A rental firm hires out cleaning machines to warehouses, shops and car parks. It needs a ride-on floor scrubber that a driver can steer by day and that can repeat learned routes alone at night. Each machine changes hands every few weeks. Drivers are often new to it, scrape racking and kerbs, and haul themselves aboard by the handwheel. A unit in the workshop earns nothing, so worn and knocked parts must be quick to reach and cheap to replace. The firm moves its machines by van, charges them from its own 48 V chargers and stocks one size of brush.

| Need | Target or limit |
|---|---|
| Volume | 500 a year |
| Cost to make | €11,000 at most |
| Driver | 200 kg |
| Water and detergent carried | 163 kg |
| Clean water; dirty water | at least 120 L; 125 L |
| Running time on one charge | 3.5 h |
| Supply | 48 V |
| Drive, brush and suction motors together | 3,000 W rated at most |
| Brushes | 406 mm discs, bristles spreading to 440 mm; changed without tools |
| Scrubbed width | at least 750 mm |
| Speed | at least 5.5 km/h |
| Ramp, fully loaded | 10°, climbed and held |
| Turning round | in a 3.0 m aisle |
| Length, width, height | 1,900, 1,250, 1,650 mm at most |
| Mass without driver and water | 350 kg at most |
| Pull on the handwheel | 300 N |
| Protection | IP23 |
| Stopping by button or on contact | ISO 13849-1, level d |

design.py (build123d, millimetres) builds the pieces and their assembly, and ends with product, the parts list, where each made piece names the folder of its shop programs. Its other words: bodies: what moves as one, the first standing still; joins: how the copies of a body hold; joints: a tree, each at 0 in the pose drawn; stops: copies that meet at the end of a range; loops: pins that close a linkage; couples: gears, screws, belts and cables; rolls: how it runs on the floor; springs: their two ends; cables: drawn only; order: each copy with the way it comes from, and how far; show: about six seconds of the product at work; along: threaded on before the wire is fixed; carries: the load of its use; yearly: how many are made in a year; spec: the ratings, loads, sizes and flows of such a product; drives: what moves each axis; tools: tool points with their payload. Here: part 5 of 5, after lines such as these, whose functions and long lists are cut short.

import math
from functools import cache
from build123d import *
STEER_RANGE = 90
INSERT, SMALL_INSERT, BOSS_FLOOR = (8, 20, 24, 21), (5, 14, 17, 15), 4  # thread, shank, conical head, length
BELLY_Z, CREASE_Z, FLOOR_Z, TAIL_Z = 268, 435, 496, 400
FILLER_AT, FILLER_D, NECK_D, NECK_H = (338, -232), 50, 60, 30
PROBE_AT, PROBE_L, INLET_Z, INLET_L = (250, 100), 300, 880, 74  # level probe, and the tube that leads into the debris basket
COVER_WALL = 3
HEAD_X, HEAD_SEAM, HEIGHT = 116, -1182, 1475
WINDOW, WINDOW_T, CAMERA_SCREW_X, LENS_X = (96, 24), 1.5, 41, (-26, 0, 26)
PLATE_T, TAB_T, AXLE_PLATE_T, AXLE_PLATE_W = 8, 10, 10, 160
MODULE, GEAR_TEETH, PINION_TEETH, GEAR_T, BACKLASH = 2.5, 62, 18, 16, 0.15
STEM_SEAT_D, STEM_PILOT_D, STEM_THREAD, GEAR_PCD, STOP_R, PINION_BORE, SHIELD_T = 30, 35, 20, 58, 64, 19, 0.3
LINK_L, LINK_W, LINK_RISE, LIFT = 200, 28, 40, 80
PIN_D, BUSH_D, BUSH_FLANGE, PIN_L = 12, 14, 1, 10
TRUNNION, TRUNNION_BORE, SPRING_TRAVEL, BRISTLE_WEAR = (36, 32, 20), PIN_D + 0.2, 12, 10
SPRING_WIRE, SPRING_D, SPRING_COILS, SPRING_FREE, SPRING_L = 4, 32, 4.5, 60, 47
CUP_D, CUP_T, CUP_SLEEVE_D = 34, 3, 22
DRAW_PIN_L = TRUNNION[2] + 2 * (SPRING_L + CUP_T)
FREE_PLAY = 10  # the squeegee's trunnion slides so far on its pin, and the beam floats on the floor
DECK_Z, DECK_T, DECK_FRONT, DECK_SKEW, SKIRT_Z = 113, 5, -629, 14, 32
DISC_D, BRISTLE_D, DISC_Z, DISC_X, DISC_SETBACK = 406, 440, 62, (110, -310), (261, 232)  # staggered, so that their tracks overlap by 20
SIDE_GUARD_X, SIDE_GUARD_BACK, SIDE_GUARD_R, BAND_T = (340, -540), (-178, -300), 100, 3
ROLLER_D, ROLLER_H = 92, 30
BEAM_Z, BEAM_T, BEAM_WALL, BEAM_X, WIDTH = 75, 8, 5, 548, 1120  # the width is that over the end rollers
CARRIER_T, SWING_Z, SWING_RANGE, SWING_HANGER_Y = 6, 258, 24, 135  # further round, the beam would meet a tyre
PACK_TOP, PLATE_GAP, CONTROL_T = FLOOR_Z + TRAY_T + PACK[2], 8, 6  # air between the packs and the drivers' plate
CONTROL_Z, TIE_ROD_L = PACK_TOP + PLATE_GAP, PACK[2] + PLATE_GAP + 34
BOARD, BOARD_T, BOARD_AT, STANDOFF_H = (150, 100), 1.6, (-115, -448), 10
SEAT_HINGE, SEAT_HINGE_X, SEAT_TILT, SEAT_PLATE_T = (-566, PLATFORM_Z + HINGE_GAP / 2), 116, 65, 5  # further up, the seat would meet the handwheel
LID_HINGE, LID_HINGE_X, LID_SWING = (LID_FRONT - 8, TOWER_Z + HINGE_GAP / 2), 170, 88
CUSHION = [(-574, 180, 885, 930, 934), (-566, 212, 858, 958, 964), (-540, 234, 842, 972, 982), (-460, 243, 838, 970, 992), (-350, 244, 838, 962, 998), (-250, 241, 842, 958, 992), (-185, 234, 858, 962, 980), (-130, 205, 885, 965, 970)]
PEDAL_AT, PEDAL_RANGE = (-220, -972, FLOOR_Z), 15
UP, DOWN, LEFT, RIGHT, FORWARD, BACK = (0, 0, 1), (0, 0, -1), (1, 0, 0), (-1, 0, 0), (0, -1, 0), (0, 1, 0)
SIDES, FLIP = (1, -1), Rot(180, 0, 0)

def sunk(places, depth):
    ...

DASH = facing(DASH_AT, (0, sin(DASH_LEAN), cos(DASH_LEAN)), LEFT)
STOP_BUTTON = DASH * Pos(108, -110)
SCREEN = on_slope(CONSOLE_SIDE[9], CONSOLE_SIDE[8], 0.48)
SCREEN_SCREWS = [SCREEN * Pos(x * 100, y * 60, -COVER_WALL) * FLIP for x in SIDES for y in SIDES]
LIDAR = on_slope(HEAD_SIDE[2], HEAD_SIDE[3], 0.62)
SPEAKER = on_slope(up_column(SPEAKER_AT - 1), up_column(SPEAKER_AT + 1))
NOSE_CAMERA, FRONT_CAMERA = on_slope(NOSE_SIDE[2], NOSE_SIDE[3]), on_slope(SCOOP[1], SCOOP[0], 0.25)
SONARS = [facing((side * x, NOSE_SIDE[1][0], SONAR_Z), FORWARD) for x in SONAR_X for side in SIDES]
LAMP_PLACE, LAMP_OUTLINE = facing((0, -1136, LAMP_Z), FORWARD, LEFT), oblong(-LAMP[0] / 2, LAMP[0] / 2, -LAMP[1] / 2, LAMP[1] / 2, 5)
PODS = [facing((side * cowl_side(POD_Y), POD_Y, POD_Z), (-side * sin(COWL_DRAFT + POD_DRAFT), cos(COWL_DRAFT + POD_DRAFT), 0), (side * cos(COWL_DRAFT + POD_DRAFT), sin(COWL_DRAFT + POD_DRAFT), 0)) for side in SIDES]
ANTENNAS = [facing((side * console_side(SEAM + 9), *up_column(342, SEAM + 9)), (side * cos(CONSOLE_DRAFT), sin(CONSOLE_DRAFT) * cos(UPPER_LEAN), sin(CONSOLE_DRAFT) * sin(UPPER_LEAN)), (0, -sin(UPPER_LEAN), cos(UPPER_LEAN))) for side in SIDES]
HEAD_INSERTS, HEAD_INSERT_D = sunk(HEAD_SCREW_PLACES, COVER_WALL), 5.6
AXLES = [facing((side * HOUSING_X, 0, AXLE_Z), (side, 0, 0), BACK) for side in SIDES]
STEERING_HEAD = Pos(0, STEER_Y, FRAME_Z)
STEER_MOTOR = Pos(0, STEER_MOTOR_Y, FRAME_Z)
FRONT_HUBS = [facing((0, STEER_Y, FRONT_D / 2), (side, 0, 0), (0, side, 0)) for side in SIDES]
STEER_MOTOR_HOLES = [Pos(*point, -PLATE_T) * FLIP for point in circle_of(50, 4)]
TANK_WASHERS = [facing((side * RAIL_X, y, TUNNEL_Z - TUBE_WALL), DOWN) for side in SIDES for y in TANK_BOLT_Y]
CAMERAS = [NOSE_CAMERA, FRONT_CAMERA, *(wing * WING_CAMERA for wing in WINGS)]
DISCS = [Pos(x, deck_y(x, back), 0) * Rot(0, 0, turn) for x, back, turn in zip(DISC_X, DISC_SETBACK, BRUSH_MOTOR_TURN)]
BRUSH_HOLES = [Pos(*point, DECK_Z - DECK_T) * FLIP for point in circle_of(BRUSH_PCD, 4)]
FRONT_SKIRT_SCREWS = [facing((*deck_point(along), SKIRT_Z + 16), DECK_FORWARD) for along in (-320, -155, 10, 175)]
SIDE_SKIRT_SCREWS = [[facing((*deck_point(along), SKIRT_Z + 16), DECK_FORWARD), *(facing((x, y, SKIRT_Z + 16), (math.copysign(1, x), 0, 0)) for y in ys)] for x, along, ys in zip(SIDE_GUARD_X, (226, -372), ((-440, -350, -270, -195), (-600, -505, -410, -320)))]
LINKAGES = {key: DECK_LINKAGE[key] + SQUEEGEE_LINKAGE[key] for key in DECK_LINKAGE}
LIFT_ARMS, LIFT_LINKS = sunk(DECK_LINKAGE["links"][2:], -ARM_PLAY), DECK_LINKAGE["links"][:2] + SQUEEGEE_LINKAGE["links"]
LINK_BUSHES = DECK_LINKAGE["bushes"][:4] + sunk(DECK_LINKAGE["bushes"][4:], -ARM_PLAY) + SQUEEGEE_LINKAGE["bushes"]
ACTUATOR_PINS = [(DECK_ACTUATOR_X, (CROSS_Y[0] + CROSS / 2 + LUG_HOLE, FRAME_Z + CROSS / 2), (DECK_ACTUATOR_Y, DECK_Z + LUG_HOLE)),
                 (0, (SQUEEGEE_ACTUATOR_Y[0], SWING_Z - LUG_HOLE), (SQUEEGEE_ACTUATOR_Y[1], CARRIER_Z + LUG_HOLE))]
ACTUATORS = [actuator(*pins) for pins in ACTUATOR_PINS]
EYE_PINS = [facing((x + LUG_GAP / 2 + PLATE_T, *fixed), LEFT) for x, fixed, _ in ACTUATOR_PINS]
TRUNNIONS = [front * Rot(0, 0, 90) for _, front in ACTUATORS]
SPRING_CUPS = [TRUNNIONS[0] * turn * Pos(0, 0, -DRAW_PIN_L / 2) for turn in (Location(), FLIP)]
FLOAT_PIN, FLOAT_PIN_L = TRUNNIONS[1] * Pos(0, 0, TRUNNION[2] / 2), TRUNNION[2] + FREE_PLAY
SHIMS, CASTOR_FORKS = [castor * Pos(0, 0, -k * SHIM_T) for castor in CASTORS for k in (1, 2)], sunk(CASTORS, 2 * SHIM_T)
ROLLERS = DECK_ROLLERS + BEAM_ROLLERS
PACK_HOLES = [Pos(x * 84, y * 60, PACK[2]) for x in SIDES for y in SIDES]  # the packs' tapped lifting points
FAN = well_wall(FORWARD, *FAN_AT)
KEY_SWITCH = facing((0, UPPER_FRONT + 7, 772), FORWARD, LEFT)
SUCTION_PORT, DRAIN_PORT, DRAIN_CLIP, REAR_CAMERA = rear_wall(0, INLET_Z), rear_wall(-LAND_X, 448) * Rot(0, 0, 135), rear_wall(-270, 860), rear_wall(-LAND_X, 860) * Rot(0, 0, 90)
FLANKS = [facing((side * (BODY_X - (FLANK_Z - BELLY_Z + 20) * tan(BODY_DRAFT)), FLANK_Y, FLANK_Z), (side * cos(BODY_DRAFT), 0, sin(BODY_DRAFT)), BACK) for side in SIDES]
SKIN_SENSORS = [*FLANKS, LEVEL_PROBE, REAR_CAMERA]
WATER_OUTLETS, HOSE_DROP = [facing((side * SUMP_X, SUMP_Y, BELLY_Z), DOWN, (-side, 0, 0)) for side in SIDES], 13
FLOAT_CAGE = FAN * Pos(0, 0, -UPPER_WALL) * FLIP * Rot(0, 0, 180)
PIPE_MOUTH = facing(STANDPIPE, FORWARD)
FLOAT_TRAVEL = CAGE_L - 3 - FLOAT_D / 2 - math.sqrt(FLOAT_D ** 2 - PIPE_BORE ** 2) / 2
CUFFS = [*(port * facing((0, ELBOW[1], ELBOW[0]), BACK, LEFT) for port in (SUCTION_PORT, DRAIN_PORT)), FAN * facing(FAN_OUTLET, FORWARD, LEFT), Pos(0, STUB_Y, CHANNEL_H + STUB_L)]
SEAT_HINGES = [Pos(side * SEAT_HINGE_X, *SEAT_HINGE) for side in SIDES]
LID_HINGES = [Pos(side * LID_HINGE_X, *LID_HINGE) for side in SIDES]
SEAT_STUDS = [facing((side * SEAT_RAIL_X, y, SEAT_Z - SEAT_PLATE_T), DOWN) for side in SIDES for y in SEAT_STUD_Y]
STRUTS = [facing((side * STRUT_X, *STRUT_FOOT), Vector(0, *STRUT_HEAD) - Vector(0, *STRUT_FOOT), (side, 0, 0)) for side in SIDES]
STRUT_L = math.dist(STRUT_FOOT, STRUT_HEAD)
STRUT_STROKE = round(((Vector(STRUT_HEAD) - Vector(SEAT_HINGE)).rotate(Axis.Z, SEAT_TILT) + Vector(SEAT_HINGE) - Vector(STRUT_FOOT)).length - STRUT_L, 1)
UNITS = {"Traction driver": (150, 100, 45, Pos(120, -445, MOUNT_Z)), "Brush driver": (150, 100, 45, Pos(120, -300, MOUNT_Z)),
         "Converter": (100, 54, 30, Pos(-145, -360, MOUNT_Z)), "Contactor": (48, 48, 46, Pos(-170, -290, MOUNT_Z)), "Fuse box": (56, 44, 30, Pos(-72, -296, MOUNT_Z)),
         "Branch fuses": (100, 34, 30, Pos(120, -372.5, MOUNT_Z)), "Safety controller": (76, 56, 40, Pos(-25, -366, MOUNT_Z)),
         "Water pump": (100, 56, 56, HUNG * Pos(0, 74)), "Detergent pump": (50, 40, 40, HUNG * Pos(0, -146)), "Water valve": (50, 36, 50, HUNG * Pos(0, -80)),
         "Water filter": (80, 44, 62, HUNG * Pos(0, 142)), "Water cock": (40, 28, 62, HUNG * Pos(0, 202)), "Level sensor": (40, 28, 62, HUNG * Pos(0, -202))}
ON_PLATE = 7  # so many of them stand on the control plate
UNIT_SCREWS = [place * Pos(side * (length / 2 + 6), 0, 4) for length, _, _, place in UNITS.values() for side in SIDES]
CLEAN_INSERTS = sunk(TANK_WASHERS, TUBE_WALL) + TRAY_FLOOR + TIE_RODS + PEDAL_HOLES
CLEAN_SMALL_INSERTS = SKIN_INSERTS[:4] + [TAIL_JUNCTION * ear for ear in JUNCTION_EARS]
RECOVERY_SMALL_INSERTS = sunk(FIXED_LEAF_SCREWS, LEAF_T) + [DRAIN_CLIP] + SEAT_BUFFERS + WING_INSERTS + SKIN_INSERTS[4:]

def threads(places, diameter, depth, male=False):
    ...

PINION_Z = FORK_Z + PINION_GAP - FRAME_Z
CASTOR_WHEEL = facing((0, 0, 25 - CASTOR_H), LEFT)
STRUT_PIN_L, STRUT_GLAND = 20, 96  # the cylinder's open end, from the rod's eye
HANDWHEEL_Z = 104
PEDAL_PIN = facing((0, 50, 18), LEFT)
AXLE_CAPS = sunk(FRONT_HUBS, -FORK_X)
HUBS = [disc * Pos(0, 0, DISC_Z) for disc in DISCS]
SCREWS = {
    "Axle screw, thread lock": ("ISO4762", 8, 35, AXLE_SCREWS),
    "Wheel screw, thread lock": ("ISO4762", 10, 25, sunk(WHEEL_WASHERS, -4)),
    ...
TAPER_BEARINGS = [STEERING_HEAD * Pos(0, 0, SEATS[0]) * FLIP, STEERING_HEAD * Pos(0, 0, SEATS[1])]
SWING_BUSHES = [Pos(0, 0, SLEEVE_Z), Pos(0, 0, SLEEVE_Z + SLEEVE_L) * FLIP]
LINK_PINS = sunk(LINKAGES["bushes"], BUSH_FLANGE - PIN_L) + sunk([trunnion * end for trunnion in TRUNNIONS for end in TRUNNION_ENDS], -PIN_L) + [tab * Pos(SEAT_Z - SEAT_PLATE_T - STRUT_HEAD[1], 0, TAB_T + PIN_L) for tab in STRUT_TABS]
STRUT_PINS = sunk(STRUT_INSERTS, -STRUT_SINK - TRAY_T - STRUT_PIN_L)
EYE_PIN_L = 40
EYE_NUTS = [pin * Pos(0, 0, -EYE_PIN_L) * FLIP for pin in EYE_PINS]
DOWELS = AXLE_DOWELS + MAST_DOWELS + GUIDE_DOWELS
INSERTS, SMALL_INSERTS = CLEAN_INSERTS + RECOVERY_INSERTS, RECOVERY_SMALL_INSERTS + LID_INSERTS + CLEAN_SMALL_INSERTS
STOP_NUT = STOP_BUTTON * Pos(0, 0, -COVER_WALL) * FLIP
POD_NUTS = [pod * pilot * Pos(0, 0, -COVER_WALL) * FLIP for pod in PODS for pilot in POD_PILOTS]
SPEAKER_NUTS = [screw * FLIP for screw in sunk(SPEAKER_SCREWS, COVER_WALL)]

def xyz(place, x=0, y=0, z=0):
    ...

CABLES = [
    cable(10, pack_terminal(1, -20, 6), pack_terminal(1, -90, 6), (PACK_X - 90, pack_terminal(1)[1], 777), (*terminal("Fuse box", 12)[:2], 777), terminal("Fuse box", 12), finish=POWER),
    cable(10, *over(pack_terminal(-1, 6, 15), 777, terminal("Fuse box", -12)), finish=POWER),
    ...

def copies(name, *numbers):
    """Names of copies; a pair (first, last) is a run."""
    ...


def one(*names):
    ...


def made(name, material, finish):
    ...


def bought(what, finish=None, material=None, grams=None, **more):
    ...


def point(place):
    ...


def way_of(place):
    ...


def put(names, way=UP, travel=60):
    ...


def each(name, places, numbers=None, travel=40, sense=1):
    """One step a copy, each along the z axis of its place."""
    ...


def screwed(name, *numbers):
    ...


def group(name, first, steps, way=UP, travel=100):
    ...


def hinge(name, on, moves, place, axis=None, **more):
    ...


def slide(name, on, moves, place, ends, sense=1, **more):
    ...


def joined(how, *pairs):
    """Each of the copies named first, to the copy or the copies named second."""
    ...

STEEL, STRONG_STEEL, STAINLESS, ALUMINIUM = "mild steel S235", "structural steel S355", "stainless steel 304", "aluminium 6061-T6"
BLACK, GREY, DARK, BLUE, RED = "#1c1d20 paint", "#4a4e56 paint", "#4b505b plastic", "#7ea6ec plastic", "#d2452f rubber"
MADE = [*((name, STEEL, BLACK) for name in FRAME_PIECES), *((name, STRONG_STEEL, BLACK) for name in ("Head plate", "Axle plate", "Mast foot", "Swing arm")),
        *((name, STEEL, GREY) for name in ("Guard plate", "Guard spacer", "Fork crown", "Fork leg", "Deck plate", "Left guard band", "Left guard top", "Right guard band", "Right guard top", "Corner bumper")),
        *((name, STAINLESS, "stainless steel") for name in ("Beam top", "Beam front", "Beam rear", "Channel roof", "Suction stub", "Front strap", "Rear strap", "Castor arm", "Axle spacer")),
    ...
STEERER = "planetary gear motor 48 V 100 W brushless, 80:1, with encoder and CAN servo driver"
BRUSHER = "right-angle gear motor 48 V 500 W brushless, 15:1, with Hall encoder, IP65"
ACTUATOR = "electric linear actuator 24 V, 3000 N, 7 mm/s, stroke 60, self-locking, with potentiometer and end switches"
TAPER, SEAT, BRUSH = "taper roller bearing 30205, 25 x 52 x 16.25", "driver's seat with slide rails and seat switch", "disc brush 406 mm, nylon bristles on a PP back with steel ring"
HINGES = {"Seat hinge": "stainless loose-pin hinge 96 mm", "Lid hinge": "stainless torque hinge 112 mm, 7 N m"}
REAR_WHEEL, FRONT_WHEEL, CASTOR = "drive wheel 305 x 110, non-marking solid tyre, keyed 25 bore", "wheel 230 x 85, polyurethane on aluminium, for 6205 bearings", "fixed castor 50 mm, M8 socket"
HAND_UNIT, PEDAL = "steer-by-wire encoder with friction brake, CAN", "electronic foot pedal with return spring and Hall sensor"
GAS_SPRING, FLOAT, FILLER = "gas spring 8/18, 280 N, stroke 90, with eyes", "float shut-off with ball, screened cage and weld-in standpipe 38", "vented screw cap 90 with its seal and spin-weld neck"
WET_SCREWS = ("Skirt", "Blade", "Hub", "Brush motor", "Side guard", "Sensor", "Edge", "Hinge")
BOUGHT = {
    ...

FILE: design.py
    "Wheel washer": bought("shaft end washer 10.5 x 36 x 4", "zinc steel", "steel", 29), "Hub washer": bought("shaft end washer 8.4 x 30 x 3", "stainless steel", STAINLESS, 15), "Pinion washer": bought("shaft end washer 6.4 x 26 x 2", "zinc steel", "steel", 8),
    "Tank washer": bought("heavy washer 8.4 x 20 x 4", "zinc steel", "steel", 8), "Pack spacer": bought("spacer 8.4 x 18 x 8", "stainless steel", STAINLESS, 12),
    "Steering motor": bought(STEERER, BLACK, "steel and aluminium", 2500, threads=threads([hole * Pos(0, 0, -PLATE_T) for hole in STEER_MOTOR_HOLES], 5, 12)),
    "Steering motor shaft": bought(STEERER, "steel", "steel", 100, threads=threads([Pos(0, 0, PINION_Z + 0.5) * FLIP], 6, 16)),
    "Stem nut": bought("self-locking slotted bearing nut M20 x 1.5", "zinc steel", "steel", 35, threads=threads([Pos(0, 0, 8)], STEM_THREAD, 8)),
    "Encoder magnet": bought("MAGNET 6x3"), "Hub magnet": bought("MAGNET 20x5"), "Drive pin": bought("grooved pin ISO 8745 8 x 24", "stainless steel", STAINLESS, 9), "Tie rod": bought(f"ROD M8x{TIE_ROD_L}"),
    "Steering encoder": bought("absolute magnetic encoder in a 52 mm bearing cap with sealing ribs, CAN", "black plastic", "PA6-GF30 with rubber NBR", 60),
    "Bearing shield": bought("Nilos ring 30205 AV", "zinc steel", "steel", 5),
    "Floor scanner": bought("2D lidar scanner 12 V 2 W", "black plastic", "PC", 140, threads=threads([Pos(side * 18, -5) for side in SIDES], 4, 9)),
    "Lidar": bought("3D lidar, 360 degree dome, 12 V 7 W", "#10202c plastic", "aluminium and PC", 265),
    "Safety edge": bought("pressure-sensitive safety edge on its carrier, 8k2", "#4c4d4f rubber", "aluminium and EPDM", 450),
    "Link bush": bought("flanged plain bush 12 x 14 x 9, plastic", "#d8d2b8 plastic", "acetal (POM)", 1), "Swing bush": bought("flanged plain bush 20 x 23, plastic", "#d8d2b8 plastic", "acetal (POM)", 3),
    "Link pin": bought("shoulder screw 12 x 10, short thread M10, thread lock", "stainless steel", STAINLESS, 29, threads=threads([Pos(0, 0, -PIN_L)], 10, 10, True)),
    "Actuator pin": bought("shoulder screw 12 x 40, M10", "zinc steel", "alloy steel 42CrMo4", 60, threads=threads([Pos(0, 0, -EYE_PIN_L)], 10, 16, True)),
    "Roller pin": bought("shoulder screw 10 x 30, M8, black zinc flake, thread lock", "blackened steel", "alloy steel 42CrMo4", 32, threads=threads([Pos(0, 0, -ROLLER_H)], 8, 13, True)),
    "Strut pin": bought("shoulder screw 10 x 20, M8, thread lock", "zinc steel", "alloy steel 42CrMo4", 26, threads=threads([Pos(0, 0, -STRUT_PIN_L)], 8, 13, True)),
    **{f"{lift} draw pin": bought(f"shoulder screw 12 x {length}, M10, thread lock", "stainless steel", STAINLESS, grams, threads=threads([Pos(0, 0, -length)], 10, 16, True))
       for lift, length, grams in (("Deck", DRAW_PIN_L, 130), ("Squeegee", FLOAT_PIN_L, 50))},
    "Swing pin": bought("shoulder screw 20 x 50, short thread M16, thread lock", "zinc steel", "alloy steel 42CrMo4", 220, threads=threads([Pos(0, 0, -50)], 16, 19, True)),
    "Actuator nut": bought("ISO7040 M10"), "Lock nut": bought("ISO7040 M8"), "Pod nut": bought("ISO10511 M4"), "Speaker nut": bought("ISO10511 M4"), "Castor shim": bought("ISO7089 M8"),
    "Weld nut": bought("hexagon weld nut DIN 929 M8", GREY, STEEL, 5, threads=threads([Pos(0, 0, 6.5)], 8, 6.5)),
    "Actuator housing": bought(ACTUATOR, BLACK, "aluminium and zinc", 1300), "Actuator rod": bought(ACTUATOR, "chrome", "stainless steel", 260, threads=threads([Location()], 10, 20)),
    "Gas spring cylinder": bought(GAS_SPRING, BLACK, "steel", 110), "Gas spring rod": bought(GAS_SPRING, "chrome", "steel", 100),
    "Brush motor": bought(BRUSHER, GREY, "steel and aluminium", 7400, threads=threads(sunk(BRUSH_HOLES, DECK_T), 8, 16)),
    "Brush motor shaft": bought(BRUSHER, "stainless steel", "stainless steel", 250, threads=threads([Pos(0, 0, DISC_Z + 0.5) * FLIP], 8, 21.5)),
    "Brush disc": bought(BRUSH, "#26262a plastic", "PP and PA6", 2700), "Disc ring": bought(BRUSH, "zinc steel", "steel", 195),
    "Front skirt": bought("strip brush in a tapped holder, front", "#1e1e20 plastic", "PP", 180, threads=threads(sunk(FRONT_SKIRT_SCREWS, DECK_T), 5, 5)),
    **{f"{hand} skirt": bought(f"strip brush in a tapped holder, {hand.lower()}", "#1e1e20 plastic", "PP", 170, threads=threads(sunk(places, BAND_T), 5, 5)) for hand, places in zip(("Left", "Right"), SIDE_SKIRT_SCREWS)},
    "Nozzle": bought("barbed push-in nozzle for 8 mm tube", "black plastic", "PP", 3), "Water outlet": bought("weld-in sump elbow for 10 mm hose", "black plastic", "HDPE", 5),
    "Drain boss": bought("spin-weld drain boss with its sealed screw plug", "black plastic", "HDPE", 8),  # boss and plug are drawn as one
    "Relief valve": bought("spin-weld vacuum relief valve, 20 mm bore, fully open at 12 kPa", "black plastic", "HDPE", 25),
    "Bumper roller": bought("bumper roller 92 x 30", "#7b7c7f plastic", "polyurethane", 170),
    "Castor fork": bought(CASTOR, "stainless steel", STAINLESS, 170, threads=threads([Location()], 8, 18)), "Castor wheel": bought(CASTOR, "#77787a plastic", "polyurethane", 40),
    "Star knob": bought("star knob 40, M8x16 stud", "black plastic", "PA6 and stainless steel", 32, threads=threads([Location()], 8, 16, True)),
    **{name: bought(f"blind spin-weld boss {shank} x {length} with a moulded-in brass insert M{thread}", "black plastic", "HDPE", grams, threads=threads([Location()], thread, length - BOSS_FLOOR))
       for name, (thread, shank, _, length), grams in (("Tank insert", INSERT, 14), ("Small insert", SMALL_INSERT, 5))},
    "Head insert": bought("knurled heat-set insert M4", "brass", "brass", 0.6, threads=threads([Location()], 4, 6)),
    "Filler neck": bought(FILLER, "#3a3b3f plastic", "HDPE", 45, threads=threads([Pos(0, 0, NECK_H)], NECK_D, 20, True)), "Filler cap": bought(FILLER, "#3a3b3f plastic", "PP", 70, threads=threads([Pos(0, 0, NECK_H)], NECK_D, 20)),
    "Hose cuff": bought("hose cuff 38 with toggle clip", "black rubber", "rubber EPDM and stainless steel", 50),
    "Hose elbow": bought("weld-in hose elbow 38", "black plastic", "HDPE", 45), "Drain plug": bought("drain hose plug with wall clip", "black plastic", "PP", 60),
    "Hatch seal": bought("push-in hatch seal with foam bulb, EPDM, joined to a ring", "black foam", "foam", 120), "Well seal": bought("self-adhesive EPDM foam strip 12 x 13.5", "black foam", "foam", 30),
    "Debris basket": bought("lift-out strainer basket 200 x 154 x 80", "white plastic", "PP", 145),
    "Float cage": bought(FLOAT, "white plastic", "HDPE", 190), "Float ball": bought(FLOAT, "white plastic", "PP, hollow", 12),
    "Vacuum motor": bought("two-stage brushless bypass vacuum fan 48 V 560 W, 18 kPa, tangential outlet", "zinc steel", "steel and aluminium", 2600),
    "Battery": bought("lithium battery pack 48 V 42 Ah 2016 Wh with protection, thermistor and CAN", "#2b2e33 paint", "steel case", 15000, threads=threads(PACK_HOLES, 8, 13)),
    "Standoff": bought("hexagon standoff M3 x 10, male-female", "brass", "brass", 2, threads=threads([Location()], 3, CONTROL_T - 1, True) + threads([Pos(0, 0, STANDOFF_H)], 3, 6)),
    "Traction driver": bought("two-axis brushless motor driver 48 V, 2 x 45 A peak, CAN, pedal input, safe torque off", "aluminium", "aluminium", 950),
    "Brush driver": bought("three-channel brushless motor driver 48 V, 3 x 25 A peak, CAN, safe torque off", "aluminium", "aluminium", 950),
    "Converter": bought("DC-DC converter 48 V to 24 V 300 W with remote on/off", "aluminium", "aluminium", 350),
    "Contactor": bought("contactor 48 V 200 A, 24 V coil, with precharge and mirror contact", "black plastic", "PBT-GF30", 430),
    "Branch fuses": bought("covered fuse block 80 V with two 60 A fuses and a 10 A fuse", "black plastic", "PBT-GF30", 150),
    "Safety controller": bought("two-channel safety controller 24 V 3 W, PL d, for stop button, 8k2 edge and seat switch, with contactor monitoring", "#e0b81c plastic", "PC", 180),
    "Tail junction": bought("sealed camera hub with four coded M12 sockets, 12 V 2 W, IP67", "black plastic", "PBT-GF30", 160),
    "Cooling fan": bought("axial fan 92 x 92 x 25, 24 V 3 W, 87 m3/h", "black plastic", "PBT-GF30", 95),
    "Loudspeaker": bought("enclosed loudspeaker 8 ohm 10 W, for voice and horn", "black plastic", "ABS", 150),
    "Level probe": bought("capacitive level probe 12 x 300, 5 V, IP68", "#222326 plastic", "PP", 70), "Level sensor": bought("hydrostatic level sensor in a hose tee, 5 V, 0 to 5 kPa", "black plastic", "PP", 60),
    "Water cock": bought("three-port ball cock for 10 mm hose, which shuts both inlets", "black plastic", "PP", 70),
    "Fuse box": bought("fuse box with 100 A main fuse, 10 A converter fuse and charge socket", "black plastic", "PBT-GF30", 160),
    "Water pump": bought("diaphragm pump 24 V 20 W, 4 L/min", "black plastic", "PP and steel", 480), "Detergent pump": bought("dosing pump 24 V 5 W", "black plastic", "PP and steel", 130),
    "Water valve": bought("solenoid valve 24 V 6 W, two outlets", "black plastic", "PA6", 130), "Water filter": bought("in-line water strainer, 50 mesh", "white plastic", "PP", 90),
    "Detergent can": bought("HDPE canister 5 L with suction cap", "white plastic", "HDPE", 240),
    "Key switch": bought("sealed key switch 22 mm, long barrel", "black plastic", "zinc", 90, threads=threads([Pos(0, 0, -44)], 22, 18, True)),
    "Flank sonar": bought("twin ultrasonic sensor 12 V, IP68", "#222326 plastic", "ABS", 35), "Rear camera": bought("rear-view camera 5 V, IP68", "#222326 plastic", "ABS", 35),
    "Nose sonar": bought("ribbed push-in ultrasonic sensor 18 mm, 12 V", "#3d414a plastic", "ABS", 12),
    "Depth camera": bought("depth camera, USB, 5 V 2 W", "black plastic", "aluminium", 75, threads=threads([Pos(side * CAMERA_SCREW_X, 0, -COVER_WALL) for side in SIDES], 3, 7)),
    "Navigation computer": bought("fanless navigation computer 24 V 40 W with 4G, Wi-Fi and sensor supplies", "black anodised aluminium", "aluminium", 1100),
    "Headlamp": bought("ribbed push-in LED lamp 24 V 8 W", "white plastic", "PC", 110), "Marker lamp": bought("ribbed push-in LED marker lamp 24 V 1 W, smoked lens", "#505153 plastic", "PC", 45),
    "Antenna": bought("adhesive 4G and Wi-Fi antenna", "#3b3c40 plastic", "ABS", 4),
    "Touch screen": bought("touch screen 10.1 inch, 12 V 6 W", "black plastic", "glass and ABS", 620, threads=threads([SCREEN.inverse() * screw for screw in sunk(SCREEN_SCREWS, COVER_WALL)], 4, 8)),
    "Stop button": bought("emergency stop button 22 mm, twist release, 2 NC", "#f0503c plastic", "PA6", 60, threads=threads(sunk([Location()], 1), 22, 14, True)),
    **{name: bought("ring nut M22 x 1.5 for panel buttons", "black plastic", "PA6", 2, threads=threads([Pos(0, 0, 6)], 22, 6)) for name in ("Stop button nut", "Key switch nut")},
    "Grommet": bought("cable grommet 5 for a 9 mm hole", "black rubber", "rubber EPDM", 1), "Service grommet": bought("open cable grommet for a 90 mm hole", "black rubber", "rubber EPDM", 12),
    "Cable cleat": bought("self-adhesive slit cable cleat, 10 ways", "black rubber", "rubber EPDM", 45),
    "Handwheel encoder": bought(HAND_UNIT, "black plastic", "aluminium", 420), "Handwheel shaft": bought(HAND_UNIT, BLACK, "steel", 260, threads=threads([Pos(0, 0, HANDWHEEL_Z - 1)], 8, 18)),
    "Handwheel": bought("open steering wheel 330, polyurethane on steel", "#2c2c2e plastic", "polyurethane", 1300),
    "Pedal base": bought(PEDAL, "black plastic", "PA6-GF30", 300), "Pedal": bought(PEDAL, "#3a3b3c plastic", "PA6-GF30", 150),
    **{f"{name} {leaf} leaf": bought(what, "blackened steel", STAINLESS, grams) for name, what in HINGES.items() for leaf, grams in (("fixed", 55), ("moving", 85))},
    "Seat hinge pin": bought(HINGES["Seat hinge"], "blackened steel", STAINLESS, 16),
    "Seat buffer": bought("buffer 22 x 10 with M5 stud", "black rubber", "rubber NR", 8, threads=threads([Location()], 5, 9, True)),
    "Seat": bought(SEAT, "#454547 leather", "vinyl on foam and steel", 9500),
    "Seat frame": bought(SEAT, BLACK, "steel", 4200, threads=threads(sunk(SEAT_STUDS, -12), 8, 12, True)),
    **{name: bought(f"{kind} {'' if kind == 'TAPPING' else 'M'}{d}x{length}", "blackened steel", STAINLESS if name.startswith(WET_SCREWS) else None) for name, (kind, d, length, _) in SCREWS.items()},
}

# The inserts of each tank
LARGE_ONES, SMALL_ONES = copies("Tank insert", (1, len(INSERTS))), copies("Small insert", (1, len(SMALL_INSERTS)))
IN_CLEAN = LARGE_ONES[:len(CLEAN_INSERTS)] + SMALL_ONES[-len(CLEAN_SMALL_INSERTS):]
IN_RECOVERY = LARGE_ONES[len(CLEAN_INSERTS):] + SMALL_ONES[:len(RECOVERY_SMALL_INSERTS)]
IN_LID = SMALL_ONES[len(RECOVERY_SMALL_INSERTS):-len(CLEAN_SMALL_INSERTS)]
INSERT_PLACES = dict(zip(LARGE_ONES + SMALL_ONES, INSERTS + SMALL_INSERTS))

# What moves as one
HANDS, LIFTS = ("left", "right"), ("deck", "squeegee")
BODIES = {"frame": copies("Frame rail", 1)}
for n, hand in enumerate(HANDS, 1):
    BODIES[f"{hand} wheel"] = [*(f"{name}-{n}" for name in ("Stub axle", "Circlip", "Drive output", "Rear rim", "Rear tyre", "Wheel washer", "Wheel screw, thread lock", "Hub cap")), *copies("Axle key", 2 * n - 1, 2 * n), *copies("Bearing inner ring", 2 * n - 1, 2 * n), f"Distance tube-{n}"]
    BODIES[f"{hand} disc"] = [*(f"{name}-{n}" for name in ("Brush motor shaft", "Disc hub", "Hub washer", "Hub screw, thread lock", "Hub key", "Brush disc", "Disc ring")), *copies("Hub magnet", (3 * n - 2, 3 * n)), *copies("Drive pin", (3 * n - 2, 3 * n))]
    BODIES[f"{hand} castor"] = copies("Castor wheel", n)
    BODIES[f"{hand} strut rod"], BODIES[f"{hand} strut"] = copies("Gas spring rod", n), copies("Gas spring cylinder", n)
for n, lift in enumerate(LIFTS, 1):
    BODIES[f"{lift} actuator"], BODIES[f"{lift} rod"] = copies("Actuator housing", n), [f"Actuator rod-{n}", f"{lift.title()} draw pin-1"]
    BODIES[f"{lift} trunnion"] = [f"Trunnion-{n}", *copies("Link pin", 15 + 2 * n, 16 + 2 * n)]
BODIES["deck rod"] += [*copies("Spring cup", 1, 2), *copies("Deck spring", 1, 2)]
LINKS = [*copies("Lift link", 1, 2), *copies("Lift arm", 1, 2), *copies("Lift link", (3, 6))]
BODIES |= {f"link {n}": [link, *copies("Link bush", (2 * n - 1, 2 * n))] for n, link in enumerate(LINKS, 1)}
BODIES["link 3"] += ["Torsion bar-1", *BODIES.pop("link 4")]  # the two arms swing as one, on pins in line
BODIES |= {f"roller {n}": copies("Bumper roller", n) for n in range(1, 5)}

BODIES |= {
    "fork": [*one("Fork crown", "Fork stem", "Steering gear", "Bearing shield", "Stem nut", "Magnet holder", "Encoder magnet", "Front axle"), "Distance tube-3", *copies("Fork leg", 1, 2), "Steering stop, thread lock-3", *copies("Gear screw, thread lock", (1, 4)), *copies("Taper bearing cone", 1, 2), *copies("Axle spacer", 1, 2), *copies("Axle cap", 1, 2),
             *copies("Front axle screw, thread lock", 1, 2), *copies("Axle cap screw", (1, 12)), *copies("Bearing inner ring", 5, 6)],
    "front wheel": [*one("Front rim", "Front tyre"), *copies("Bearing outer ring", 5, 6)],
    "pinion": one("Steering motor shaft", "Steering pinion", "Pinion key", "Pinion washer", "Pinion screw, thread lock"),
    "handwheel": one("Handwheel shaft", "Handwheel", "Handwheel screw, thread lock"),
    "deck": [*copies("Spring pin", 7, 8), *one("Deck plate", "Guide fork", "Left guard band", "Left guard top", "Right guard band", "Right guard top", "Corner bumper", "Front skirt", "Left skirt", "Right skirt"), *copies("Brush motor", 1, 2), *copies("Brush motor screw, thread lock", (1, 8)),
             *copies("Side guard screw, thread lock", (1, 4)), *copies("Skirt screw", (1, 14)), *copies("Link bracket", 1, 2), *copies("Link pin", 2, 4, 6, 8), *copies("Actuator lug", 3, 4), *copies("Weld nut", (1, 6)), *copies("Nozzle", 1, 2), *copies("Roller pin", 1, 2)],
    "swing arm": [*one("Swing arm", "Swing sleeve"), *copies("Swing bush", 1, 2), *copies("Link hanger", 3, 4), *copies("Link pin", 9, 11, 13, 15), *copies("Actuator lug", 5, 6), "Actuator pin-2", "Actuator nut-2"],
    "squeegee": [*one("Squeegee carrier", "Beam top", "Beam front", "Beam rear", "Channel roof", "Suction stub", "Front blade", "Rear blade", "Front strap", "Rear strap"), *copies("Blade screw", (1, 16)), *copies("Castor arm", 1, 2), *copies("Castor fork", 1, 2),
                 *copies("Star knob", (1, 6)), *copies("Link bracket", 3, 4), *copies("Link pin", 10, 12, 14, 16), *copies("Actuator lug", 7, 8), *copies("Castor shim", (1, 4)), "Hose cuff-4", *copies("Roller pin", 3, 4)],
    "seat": [*one("Seat plate", "Seat frame", "Seat", "Grommet", "Cooling fan", "Well seal"), *copies("Cooling fan screw, thread lock", (1, 4)), *copies("Seat hinge moving leaf", 1, 2), *copies("Seat hinge pin", 1, 2), *copies("Seat plate screw, thread lock", (1, 4)), *copies("Lock nut", (3, 6)), *copies("Strut tab", 1, 2), *copies("Link pin", 21, 22)],
    "lid": ["Tank lid-1", *copies("Lid hinge moving leaf", 1, 2), *copies("Hinge screw", (9, 12)), *IN_LID],
    "pedal": ["Pedal-1"],
    "float": ["Float ball-1"],
}

JOINTS, LOOPS = [], []
for n, hand in enumerate(HANDS):
    JOINTS.append(hinge(f"{hand} wheel", "frame", f"{hand} wheel", AXLES[n], LEFT))
JOINTS += [hinge("steering", "frame", "fork", STEERING_HEAD, range=[-STEER_RANGE, STEER_RANGE]), hinge("front wheel", "fork", "front wheel", FRONT_HUBS[0]), hinge("pinion", "frame", "pinion", STEER_MOTOR),
           hinge("handwheel", "frame", "handwheel", DASH, holds_by=one("Handwheel encoder", "Handwheel shaft")),
           hinge("squeegee swing", "frame", "swing arm", Pos(0, 0, SWING_Z), range=[-SWING_RANGE, SWING_RANGE], holds_by="load")]
for n, (lift, base) in enumerate(zip(LIFTS, ("frame", "swing arm"))):
    for k in (k for k in range(4 * n, 4 * n + 4) if f"link {k + 1}" in BODIES):
        near, far = LINKAGES["bushes"][2 * k:2 * k + 2]
        JOINTS.append(hinge(f"link {k + 1}", base, f"link {k + 1}", near, LEFT))
        if k % 4:
            LOOPS.append({"between": [f"link {k + 1}", lift], "at": point(far), "axis": LEFT})
        else:
            JOINTS.append(hinge(f"{lift} pivot", f"link {k + 1}", lift, far, LEFT))
    JOINTS.append(hinge(f"{lift} actuator", base, f"{lift} actuator", ACTUATORS[n][0], LEFT))
# Each actuator pulls to lift, and runs on past the floor into its spring or free play
DECK_STROKE, SQUEEGEE_STROKE = (round(math.dist(fixed, (y, z)) - math.dist(fixed, (y, z + LIFT)), 1) for _, fixed, (y, z) in ACTUATOR_PINS)
JOINTS += [slide("deck lift", "deck actuator", "deck rod", ACTUATORS[0][0], (-BRISTLE_WEAR, DECK_STROKE + SPRING_TRAVEL), -1, after={"deck spring": SPRING_TRAVEL}),
           slide("deck spring", "deck rod", "deck trunnion", TRUNNIONS[0], (-SPRING_TRAVEL, SPRING_TRAVEL), after={"deck lift": SPRING_TRAVEL}),
           slide("squeegee lift", "squeegee actuator", "squeegee rod", ACTUATORS[1][0], (-FREE_PLAY / 2, SQUEEGEE_STROKE), -1, after={"squeegee float": 0}),
           slide("squeegee float", "squeegee rod", "squeegee trunnion", TRUNNIONS[1], (0, FREE_PLAY), -1, holds_by="load")]
LOOPS += [{"between": [f"{lift} trunnion", lift], "at": point(trunnion), "axis": LEFT} for lift, trunnion in zip(LIFTS, TRUNNIONS)]
for n, hand in enumerate(HANDS):
    JOINTS += [hinge(f"{hand} disc", "deck", f"{hand} disc", HUBS[n]), hinge(f"{hand} castor", "squeegee", f"{hand} castor", CASTOR_FORKS[n] * CASTOR_WHEEL),
               hinge(f"{hand} strut foot", "frame", f"{hand} strut rod", STRUTS[n], LEFT), slide(f"{hand} strut", f"{hand} strut rod", f"{hand} strut", STRUTS[n], (0, STRUT_STROKE))]
    LOOPS.append({"between": [f"{hand} strut", "seat"], "at": point(STRUTS[n] * Pos(0, 0, STRUT_L)), "axis": LEFT})
JOINTS += [hinge(f"roller {n + 1}", LIFTS[n // 2], f"roller {n + 1}", place) for n, place in enumerate(ROLLERS)]
JOINTS += [hinge("seat tilt", "frame", "seat", SEAT_HINGES[0], LEFT, range=[0, SEAT_TILT], holds_by=one("Gas spring cylinder", "Gas spring rod")),
           hinge("lid", "frame", "lid", LID_HINGES[0], LEFT, range=[0, LID_SWING], holds_by=one("Lid hinge fixed leaf", "Lid hinge moving leaf")),
           hinge("pedal", "frame", "pedal", Pos(PEDAL_AT) * PEDAL_PIN, range=[0, PEDAL_RANGE], holds_by=one("Pedal base", "Pedal")),
           slide("float", "frame", "float", FLOAT_CAGE * PIPE_MOUTH, (0, FLOAT_TRAVEL), -1, holds_by="load")]

CLEAN, RECOVERY = "Clean water tank-1", "Recovery tank-1"
JOINS = [
    # MIG fillet welds; the stainless beam is TIG welded, airtight along its roof
    *joined("weld", (copies("Cross tube", (1, 4)), "Frame rail-1"), (copies("Cross tube", (1, 4)), "Frame rail-2"), (copies("Frame rail", 1, 2), "Head plate-1"), (copies("Frame rail", 1, 2), "Service plate-1"),
            (copies("Axle plate", 1, 2), copies("Frame rail", 1, 2)), (["Swing pad-1", *copies("Swing stop", 1, 2)], "Cross tube-3"), (["Guide post-1", *copies("Link hanger", 1, 2), *copies("Actuator lug", 1, 2)], "Cross tube-1"),
            (["Fork stem-1", *copies("Fork leg", 1, 2)], "Fork crown-1"), (copies("Guard spacer", (1, 4)), "Guard plate-1"), (["Guide fork-1", *copies("Link bracket", 1, 2), *copies("Actuator lug", 3, 4), *copies("Weld nut", (1, 4))], "Deck plate-1"),
            (["Left guard band-1", "Weld nut-5"], "Left guard top-1"), (one("Right guard band", "Corner bumper"), "Right guard top-1"), ("Weld nut-6", "Corner bumper-1"), (copies("Strut tab", 1, 2), "Seat plate-1"),
            (copies("Lift arm", 1, 2), "Torsion bar-1"),
            (["Swing sleeve-1", *copies("Link hanger", 3, 4), *copies("Actuator lug", 5, 6)], "Swing arm-1"), ([*copies("Link bracket", 3, 4), *copies("Actuator lug", 7, 8)], "Squeegee carrier-1"),
            *((one("Beam front", "Beam rear", "Suction stub"), plate) for plate in one("Beam top", "Channel roof")),
            *(([*one("Mast foot", "Dash plate", "Lidar plate"), *copies("Mast bar", (1, 5))], cheek) for cheek in copies("Mast cheek", 1, 2))),
    # Spin and hot-gas welds, polyethylene to itself
    *joined("weld", (["Filler neck-1", *copies("Water outlet", 1, 2), *copies("Key sleeve", 2, 3), *copies("Drain boss", 1, 2)], CLEAN),
            ([*one("Float cage", "Key sleeve", "Relief valve"), *copies("Hose elbow", 1, 2)], RECOVERY), ("Inlet tube-1", "Hose elbow-1")),
    *([tank, insert, "weld"] for tank, inserts in ((CLEAN, IN_CLEAN), (RECOVERY, IN_RECOVERY), ("Tank lid-1", IN_LID)) for insert in inserts),
    *joined("press", (copies("Spring pin", (1, 8)), [*copies("Axle plate", 1, 1, 2, 2), "Mast foot-1", "Mast foot-1", "Guide fork-1", "Guide fork-1"])),
    *joined("press", (copies("Bearing outer ring", (1, 6)), [*copies("Bearing housing", 1, 1, 2, 2), "Front rim-1", "Front rim-1"]), (copies("Bearing inner ring", (1, 4)), copies("Stub axle", 1, 1, 2, 2)),
            (copies("Shaft seal", 1, 2), copies("Bearing housing", 1, 2)), ([*copies("Taper bearing cup", 1, 2), "Steering encoder-1"], "Bearing housing-3"), ("Taper bearing cone-1", "Fork stem-1"),
            (copies("Hub cap", 1, 2), copies("Rear rim", 1, 2)), (copies("Link bush", (1, 16)), [LINKS[k // 2] for k in range(16)]), (copies("Swing bush", 1, 2), "Swing sleeve-1"),
            (copies("Drive pin", (1, 6)), copies("Disc hub", 1, 1, 1, 2, 2, 2)), (copies("Nozzle", 1, 2), "Deck plate-1"), ([*copies("Nose sonar", (1, 4)), "Headlamp-1"], "Nose panel-1"), (copies("Marker lamp", 1, 2), copies("Lamp pod", 1, 2))),
    # The grommets are worked over their edges by hand, and held by a lip
    *joined("press", ("Hatch seal-1", RECOVERY), ("Grommet-1", "Seat plate-1"), ("Service grommet-1", "Service plate-1"), (copies("Head insert", (1, 4)), "Column front-1")),
    *joined("clamp", (copies("Hose cuff", (1, 4)), [*copies("Hose elbow", 1, 2), *one("Vacuum motor", "Suction stub")])),
    *joined("glue", (copies("Hub magnet", (1, 6)), copies("Disc hub", 1, 1, 1, 2, 2, 2)), ("Encoder magnet-1", "Magnet holder-1"), ("Magnet holder-1", "Fork stem-1"), ("Well seal-1", "Seat plate-1"), (copies("Antenna", 1, 2), "Console-1"), ("Cable cleat-1", "Cross tube-2")),
    *joined("magnet", (copies("Disc ring", 1, 1, 1, 2, 2, 2), copies("Hub magnet", (1, 6)))),
    *joined("rests", (one("Floor mat", "Detergent can"), CLEAN), ("Debris basket-1", RECOVERY)),
]


def bearing(n, way, travel=40):
    return put([f"Bearing inner ring-{n}", f"Bearing outer ring-{n}"], way, travel)


def fit_axle(n):
    out, key = way_of(AXLES[n - 1]), BACK
    inward = [-v for v in out]
    # Each bearing is pressed on by its inner ring
    steps = [bearing(2 * n, inward, 130), put(f"Distance tube-{n}", inward, 110), put(f"Bearing housing-{n}", inward, 140), bearing(2 * n - 1, inward, 70), put(f"Circlip-{n}", inward, 50), put(f"Shaft seal-{n}", out, 70),
             put(copies("Axle key", 2 * n - 1, 2 * n), key, 20)]
    return [*group(f"axle {n}", f"Stub axle-{n}", steps, out, 60), *screwed("Axle screw, thread lock", (4 * n - 3, 4 * n)), put([f"Rear rim-{n}", f"Rear tyre-{n}"], out, 100),
            put(f"Wheel washer-{n}", out, 30), *screwed("Wheel screw, thread lock", n), put(f"Hub cap-{n}", out, 20)]


def fit_disc_drive(n):
    key = [round(v, 5) for v in DISCS[n - 1].x_axis.direction]
    hub = [*each("Hub magnet", [FLIP] * 6, [(3 * n - 2, 3 * n)], 10), *each("Drive pin", [FLIP] * 6, [(3 * n - 2, 3 * n)], 15)]
    return [put([f"Brush motor-{n}", f"Brush motor shaft-{n}"], UP, 60), *screwed("Brush motor screw, thread lock", (4 * n - 3, 4 * n)), put(f"Hub key-{n}", key, 12),
            *group(f"hub {n}", f"Disc hub-{n}", hub, DOWN, 45), put(f"Hub washer-{n}", DOWN, 30), *screwed("Hub screw, thread lock", n)]


def fit_links(n, ends):
    """The single links of one lift with their bushes, and its pins at these ends: 0 at the hanger, 1 at the bracket."""
    links = range(4 * n - 3, 4 * n + 1)
    bushed = [step for k in links if "link" in LINKS[k - 1] for step in group(f"link {k}", LINKS[k - 1], each("Link bush", LINKAGES["bushes"], [(2 * k - 1, 2 * k)], 12, -1), way_of(LINKAGES["links"][k - 1]), 40)]
    return [*bushed, *each("Link pin", LINK_PINS, [2 * k - 1 + end for k in links for end in ends], 21)]


def fit_eye_pin(n):
    return [*each("Actuator pin", EYE_PINS, [n], 58), *each("Actuator nut", EYE_NUTS, [n], 18)]


def fit_camera(n, place):
    out = way_of(place)
    return [put(f"Depth camera-{n}", [-v for v in out], 8), put(f"Camera window-{n}", out, 10), *screwed("Camera screw", (2 * n - 1, 2 * n))]


def fit_units(first, last, way=UP):
    return [step for k, name in list(enumerate(UNITS, 1))[first - 1:last] for step in (put(f"{name}-1", way), *screwed("Unit screw", (2 * k - 1, 2 * k)))]


def weld_in(names):
    return [put(name, way_of(INSERT_PLACES[name]), 25) for name in names]


def fit_roller(n):
    return [*each("Bumper roller", ROLLERS, [n]), *each("Roller pin", ROLLERS, [n], 42)]


def pair(name, k):
    return [f"{name} fixed leaf-{k}", f"{name} moving leaf-{k}"]


ORDER = [
    {"put": ["Frame rail-1"]}, put(copies("Cross tube", (1, 4)), RIGHT), put("Frame rail-2", RIGHT), put("Head plate-1", DOWN), put("Service plate-1", DOWN), put("Axle plate-1", LEFT), put("Axle plate-2", RIGHT), *each("Spring pin", DOWELS, [(1, 4)], 22),
    put(["Swing pad-1", "Guide post-1", *copies("Swing stop", 1, 2), *copies("Link hanger", 1, 2)], DOWN), put(copies("Actuator lug", 1, 2), BACK), put(one("Service grommet", "Cable cleat")), *fit_units(ON_PLATE + 1, len(UNITS), DOWN),
    *group("steering head", "Bearing housing-3", each("Taper bearing cup", TAPER_BEARINGS)), *screwed("Head housing screw, thread lock"),
    *group("steering motor", one("Steering motor", "Steering motor shaft"), [put("Pinion key-1", BACK, 10)]), *screwed("Steering motor screw, thread lock"), put("Steering pinion-1", DOWN, 32), put("Pinion washer-1", DOWN, 20), *screwed("Pinion screw, thread lock"), *screwed("Steering stop, thread lock", 1, 2),
    *group("fork", "Fork crown-1", [put(copies("Fork leg", 1, 2), DOWN), put("Fork stem-1"), put("Steering gear-1", UP, 130), *screwed("Gear screw, thread lock"), *screwed("Steering stop, thread lock", 3), put("Bearing shield-1", UP, 100), put("Taper bearing cone-1", UP, 100),
                              *group("front wheel", one("Front rim", "Front tyre"), [bearing(5, LEFT), put("Distance tube-3", RIGHT, 80), bearing(6, RIGHT)], DOWN, 180),
                              put("Front axle-1", LEFT, 140), *each("Axle spacer", FRONT_HUBS), *each("Axle cap", AXLE_CAPS), *screwed("Front axle screw, thread lock"), *screwed("Axle cap screw")], DOWN, 140),
    put("Taper bearing cone-2", UP, 40), put("Stem nut-1", UP, 20), put("Magnet holder-1", UP, 10), put("Encoder magnet-1", UP, 10), put("Steering encoder-1", UP, 30), put("Floor scanner-1", DOWN), *screwed("Scanner screw"),
    *group("squeegee lift", "Swing arm-1", [put("Swing sleeve-1", DOWN), put([*copies("Link hanger", 3, 4), *copies("Actuator lug", 5, 6)], DOWN), *each("Swing bush", SWING_BUSHES, None, 20, -1),
                                            put(["Actuator housing-2", "Actuator rod-2"], DOWN), *fit_eye_pin(2),
                                            *group("carrier", "Squeegee carrier-1", [put([*copies("Link bracket", 3, 4), *copies("Actuator lug", 7, 8)]), put("Trunnion-2"), *each("Link pin", LINK_PINS, [19, 20], 21)], DOWN),
                                            *each("Squeegee draw pin", [FLOAT_PIN], None, 50), *fit_links(2, (0, 1))], DOWN), put("Swing pin-1", DOWN, 75),
    *({"put": [f"Drive motor-{n}", f"Drive output-{n}"], "path": [[-6 * side, 0, 0], [0, 0, -160]]} for n, side in enumerate(SIDES, 1)), *fit_axle(1), *fit_axle(2),
    put(one("Actuator housing", "Actuator rod"), DOWN, 200), *fit_eye_pin(1),
    # The cables, which the order leaves out, are laid before each tank and cover goes on
    *group("clean tank", CLEAN, [*weld_in(IN_CLEAN), put([*copies("Water outlet", 1, 2), *copies("Drain boss", 1, 2)], DOWN, 10), *each("Key sleeve", [KEY_SWITCH, *FLANKS], [2, 3], 55), put("Tail junction-1", DOWN), *screwed("Hinge screw", 14, 15),
                                              put("Filler neck-1", UP, 20), put("Filler cap-1", UP, 25), *each("Sensor gasket", FLANKS), *each("Flank sonar", FLANKS, None, 20), *screwed("Sensor screw", (1, 4))], UP, 260),
    *each("Tank washer", TANK_WASHERS, None, 80), *each("Tank screw", TANK_WASHERS, None, 80), put("Floor mat-1"), put(one("Pedal base", "Pedal")), *screwed("Pedal screw"),
    *group("deck", "Deck plate-1", [put(["Guide fork-1", *copies("Link bracket", 1, 2), *copies("Actuator lug", 3, 4)]), *each("Spring pin", DOWELS, [7, 8], 22), put(copies("Weld nut", (1, 4)), DOWN), put(copies("Nozzle", 1, 2)), put("Trunnion-1"), *each("Link pin", LINK_PINS, [17, 18], 21),
                                    put("Front skirt-1", DOWN), *screwed("Skirt screw", (1, 4)),
                                    *group("left guard", "Left guard top-1", [put(["Left guard band-1", "Weld nut-5"], DOWN), put("Left skirt-1", DOWN), *screwed("Skirt screw", (5, 9)), *fit_roller(1)], UP, 150),
                                    *group("right guard", "Right guard top-1", [put("Right guard band-1", DOWN), put("Corner bumper-1"), put("Weld nut-6"), put("Right skirt-1", DOWN), *screwed("Skirt screw", (10, 14)), *fit_roller(2)], UP, 150),
                                    *screwed("Side guard screw, thread lock"), *fit_disc_drive(1), *fit_disc_drive(2),
                                    *group("lift arms", "Torsion bar-1", [*each("Lift arm", LIFT_ARMS, None, 20), *each("Link bush", LINK_BUSHES, [(5, 8)], 12, -1)]), *fit_links(1, (1,))], DOWN, 300),
    *({"put": [f"Link pin-{n}"], "path": [[24 * side, 0, 0], [0, 0, -40], [400 * side, 0, 0]]} for n, side in zip((1, 3), SIDES)), *each("Link pin", LINK_PINS, [5, 7], 21),
    *group("upper spring", "Spring cup-1", [put("Deck spring-1", way_of(TRUNNIONS[0]), 40)], way_of(TRUNNIONS[0] * Rot(90, 0, 0)), 70),
    put("Deck spring-2", way_of(TRUNNIONS[0]), 110), put("Spring cup-2", way_of(TRUNNIONS[0]), 70), put("Deck draw pin-1", way_of(TRUNNIONS[0]), 140),
    # The blades are flat strips, which take the beam's curve as their straps are drawn up; here they come curved
    *group("beam", "Beam top-1", [put("Suction stub-1"), put(one("Beam front", "Beam rear"), DOWN), put("Channel roof-1", DOWN), put("Hose cuff-4"), put("Front blade-1", DOWN, 80), put("Front strap-1", DOWN, 80), put("Rear blade-1", DOWN, 80), put("Rear strap-1", DOWN, 80), *screwed("Blade screw"),
                                  put(copies("Castor arm", 1, 2)), put(copies("Star knob", 3, 4), UP, 20), *each("Castor shim", SHIMS, None, 10, -1), put(["Castor fork-1", "Castor wheel-1"], DOWN), put(["Castor fork-2", "Castor wheel-2"], DOWN), put(copies("Star knob", 5, 6), UP, 20), *fit_roller(3), *fit_roller(4)], BACK, 250),
    put(copies("Star knob", 1, 2), UP, 20),
    *group("mast", "Mast foot-1", [put(copies("Mast cheek", 1, 2)), put(copies("Mast bar", (1, 5)), FORWARD), put("Dash plate-1"), put("Lidar plate-1", way_of(LIDAR)), put("Navigation computer-1", BACK), *screwed("Unit screw", (len(UNIT_SCREWS) + 1, len(UNIT_SCREWS) + 4)),
                                   put("Lidar-1", way_of(LIDAR)), *screwed("Unit screw", len(UNIT_SCREWS) + 5, len(UNIT_SCREWS) + 6)], UP, 260), *each("Spring pin", DOWELS, [5, 6], 22), *screwed("Mast screw, thread lock"),
    *group("column front", "Column front-1", [*each("Head insert", HEAD_INSERTS, None, 8), *fit_camera(2, FRONT_CAMERA), *each("Loudspeaker", [SPEAKER]), *screwed("Speaker screw"), *each("Speaker nut", SPEAKER_NUTS, None, 12)], FORWARD, 220),
    *group("nose", "Nose panel-1", [*each("Nose sonar", SONARS), *each("Headlamp", [LAMP_PLACE]), *fit_camera(1, NOSE_CAMERA)], FORWARD),
    *group("cowl", "Column cowl-1", [put("Lamp pod-1", LEFT), put("Lamp pod-2", RIGHT), *screwed("Pod screw"), *each("Pod nut", POD_NUTS, None, 8), *each("Marker lamp", PODS, None, 15, -1)], BACK, 260), *screwed("Cover screw", (1, 4)),
    *group("console", "Console-1", [*each("Touch screen", [SCREEN]), *screwed("Screen screw"), *each("Stop button", [STOP_BUTTON], None, 55), *each("Stop button nut", [STOP_NUT], None, 48), *each("Antenna", ANTENNAS)], BACK, 320), *screwed("Cover screw", (5, 10)),
    put("Head cover-1", way_of(LIDAR), 400), *screwed("Head screw"),
    put(one("Handwheel encoder", "Handwheel shaft"), way_of(DASH), 50), *screwed("Dash screw"), put("Handwheel-1", way_of(DASH), 40), *screwed("Handwheel screw, thread lock"),
    *group("guard", "Guard plate-1", [put(copies("Guard spacer", (1, 4))), put("Safety edge-1", FORWARD), *screwed("Edge screw")], DOWN, 250), *screwed("Guard screw, thread lock"),
    # The standpipe is welded from the well's side
    *group("recovery tank", RECOVERY, [
        *weld_in(IN_RECOVERY), *group("inlet", "Hose elbow-1", [*each("Inlet tube", [SUCTION_PORT], sense=-1)], way_of(SUCTION_PORT), 100), *each("Hose elbow", [SUCTION_PORT, DRAIN_PORT], [2], 15), put("Key sleeve-1", FORWARD),
        {"put": one("Float cage", "Float ball"), "path": [[0, 12, -0.31], [0, 0, -50], [60, 170, 0], [0, 0, 380]]}, *each("Hose cuff", CUFFS, [1, 2]), *each("Drain plug", [DRAIN_CLIP]), *screwed("Hinge screw", 13),
        *each("Sensor gasket", SKIN_SENSORS, [3]), put("Relief valve-1", UP, 50), put("Level probe-1", UP, PROBE_L + 10), *each("Rear camera", [REAR_CAMERA], None, 20), *screwed("Sensor screw", (5, 8)),
        put("Key switch-1", FORWARD, 75), put("Key switch nut-1", BACK, 15), put(copies("Seat buffer", 1, 2), UP, 15),
        *each("Fan gasket", [FAN]), *each("Vacuum motor", [FAN]), *screwed("Fan screw"), *each("Hose cuff", CUFFS, [3]),
        *(step for n in (1, 2) for step in group(f"camera housing {n}", f"Camera housing-{n}", fit_camera(n + 2, CAMERAS[n + 1]), (LEFT, RIGHT)[n - 1])), *screwed("Housing screw"),
        put("Hatch seal-1"), put("Debris basket-1", UP, 130)], UP, 200),
    put("Battery tray-1", UP, 350), *screwed("Tray screw"), put("Detergent can-1", UP, 350), put(copies("Tie rod", 1, 2), UP, 20), put(copies("Battery", 1, 2), UP, 350), put(copies("Pack spacer", (1, 4)), UP, 120),
    *group("control plate", "Control plate-1", [*fit_units(1, ON_PLATE), put(copies("Standoff", (1, 4)), UP, 10), put("Controller board-1"), *screwed("Board screw")], UP, 130), *screwed("Pack screw"), put(copies("Lock nut", 1, 2), UP, 20),
    *group("lid", "Tank lid-1", [*weld_in(IN_LID), put(pair("Lid hinge", 1), DOWN), put(pair("Lid hinge", 2), DOWN), *screwed("Hinge screw", (9, 12))]), *screwed("Hinge screw", (5, 8)),
    put(copies("Seat hinge fixed leaf", 1, 2)), *screwed("Hinge screw", (1, 4)),
    *group("seat", "Seat plate-1", [put(copies("Strut tab", 1, 2), DOWN), put(copies("Seat hinge moving leaf", 1, 2), DOWN), *screwed("Seat plate screw, thread lock"), put("Grommet-1", UP, 10),
                                    put(one("Cooling fan", "Well seal"), DOWN), *screwed("Cooling fan screw, thread lock"), put(one("Seat frame", "Seat")), put(copies("Lock nut", (3, 6)), DOWN, 20),
                                    *(put([f"Gas spring cylinder-{n}", f"Gas spring rod-{n}"], DOWN) for n in (1, 2)), *each("Link pin", LINK_PINS, [21, 22], 21)]), 
    *({"put": [f"Seat hinge pin-{n}"], "path": [[-100 * side, 0, 0], [0, -200, 0]]} for n, side in enumerate(SIDES, 1)),
    *each("Strut pin", STRUT_PINS, None, 40),  # with the seat tilted up, so that the gas springs are at their full length
    *(put([f"Brush disc-{n}", f"Disc ring-{n}"], DOWN, 70) for n in (1, 2)),  # with the deck lifted
]

product = {
    "name": "Autonomous ride-on floor scrubber robot",
    "yearly": 500,
    "pieces": {**{key: value for piece in MADE for key, value in made(*piece).items()}, **BOUGHT},
    "bodies": BODIES,
    "joins": JOINS,
    "joints": JOINTS,
    "loops": LOOPS,
    "couples": [{"follows": "pinion", "drive": "steering", "ratio": -GEAR_TEETH / PINION_TEETH, "between": one("Steering pinion", "Steering gear")}],
    "stops": [{"joint": "seat tilt", "at": SEAT_TILT, "between": one("Gas spring cylinder", "Gas spring rod")}, {"joint": "float", "at": round(FLOAT_TRAVEL, 1), "between": one("Float ball", "Float cage")},
              *({"joint": "squeegee swing", "at": -side * SWING_RANGE, "between": ["Swing arm-1", f"Swing stop-{n}"]} for n, side in enumerate(SIDES, 1)),
              *({"joint": "deck spring", "at": -side * SPRING_TRAVEL, "between": ["Trunnion-1", f"Spring cup-{n}"]} for n, side in enumerate(SIDES, 1))],
    "springs": [{"copy": f"Deck spring-{n}", "from": ["deck rod", xyz(cup, z=CUP_T)], "to": ["deck trunnion", xyz(cup, z=CUP_T + SPRING_L)]} for n, cup in enumerate(SPRING_CUPS, 1)],
    "rolls": {"along": FORWARD, "wheels": [["left wheel", "Rear tyre-1"], ["right wheel", "Rear tyre-2"], ["front wheel", "Front tyre-1"]]},
    "drives": [*({"joint": f"{hand} wheel", "by": [f"Drive motor-{n}", f"Drive output-{n}"], "rated": 50, "peak": 150, "speed": 680, "brake": True} for n, hand in enumerate(HANDS, 1)),
               {"joint": "steering", "by": one("Steering motor", "Steering motor shaft"), "rated": 60, "peak": 120, "speed": 60},
               *({"joint": f"{hand} disc", "by": [f"Brush motor-{n}", f"Brush motor shaft-{n}"], "rated": 20, "peak": 45, "speed": 1200} for n, hand in enumerate(HANDS, 1)),
               *({"joint": f"{lift} lift", "by": [f"Actuator housing-{n}", f"Actuator rod-{n}"], "rated": 3000, "peak": 3000, "speed": 7, "brake": True} for n, lift in enumerate(LIFTS, 1))],  # their brake is a screw that locks itself
    "tools": [{"on": "Seat-1", "at": [0, CUSHION[4][0], CUSHION[4][3]], "payload_kg": 200}, {"on": RECOVERY, "at": [0, 0, FLOOR_Z], "payload_kg": 163}],  # the driver; water and detergent
    "cables": CABLES,
    "order": ORDER,
    "carries": [{"on": ["Seat-1"], "newtons": 2000}],
    "show": [{"move": {"deck lift": DECK_STROKE + SPRING_TRAVEL, "deck spring": SPRING_TRAVEL, "squeegee lift": SQUEEGEE_STROKE, "squeegee float": 0}, "seconds": 1},
             {"move": {"deck lift": 0, "deck spring": 0, "squeegee lift": 0, "squeegee float": 0, "left disc": 360, "right disc": -360}, "seconds": 1},
             {"move": {"roll": 600, "left disc": 1440, "right disc": -1440}, "seconds": 2, "steady": True},
             {"move": {"steering": 50, "handwheel": 60, "squeegee swing": 15, "left disc": 1980, "right disc": -1980}, "seconds": 1},
             {"move": {"steering": -50, "handwheel": -60, "squeegee swing": -15, "left disc": 2700, "right disc": -2700}, "seconds": 1.2},
             {"move": {"steering": 0, "handwheel": 0, "squeegee swing": 0, "left disc": 3240, "right disc": -3240}, "seconds": 0.8}],
    "spec": {"size": [WIDTH, 1715, HEIGHT], "grams": 318000, "volts": 48, "watts": 3000, "ip": 23, "run_hours": 3.5,
             "flows": [{"of": "air", "in": xyz(CUFFS[0], z=-5), "out": xyz(FAN, z=-2), "open": {"float": 0}, "shut": {"float": round(FLOAT_TRAVEL, 1)}, "bore": 20},
                       *({"of": "water", "in": (*FILLER_AT, FLOOR_Z + 10), "out": xyz(outlet, 15, 0, HOSE_DROP), "bore": 6} for outlet in WATER_OUTLETS)]},
}
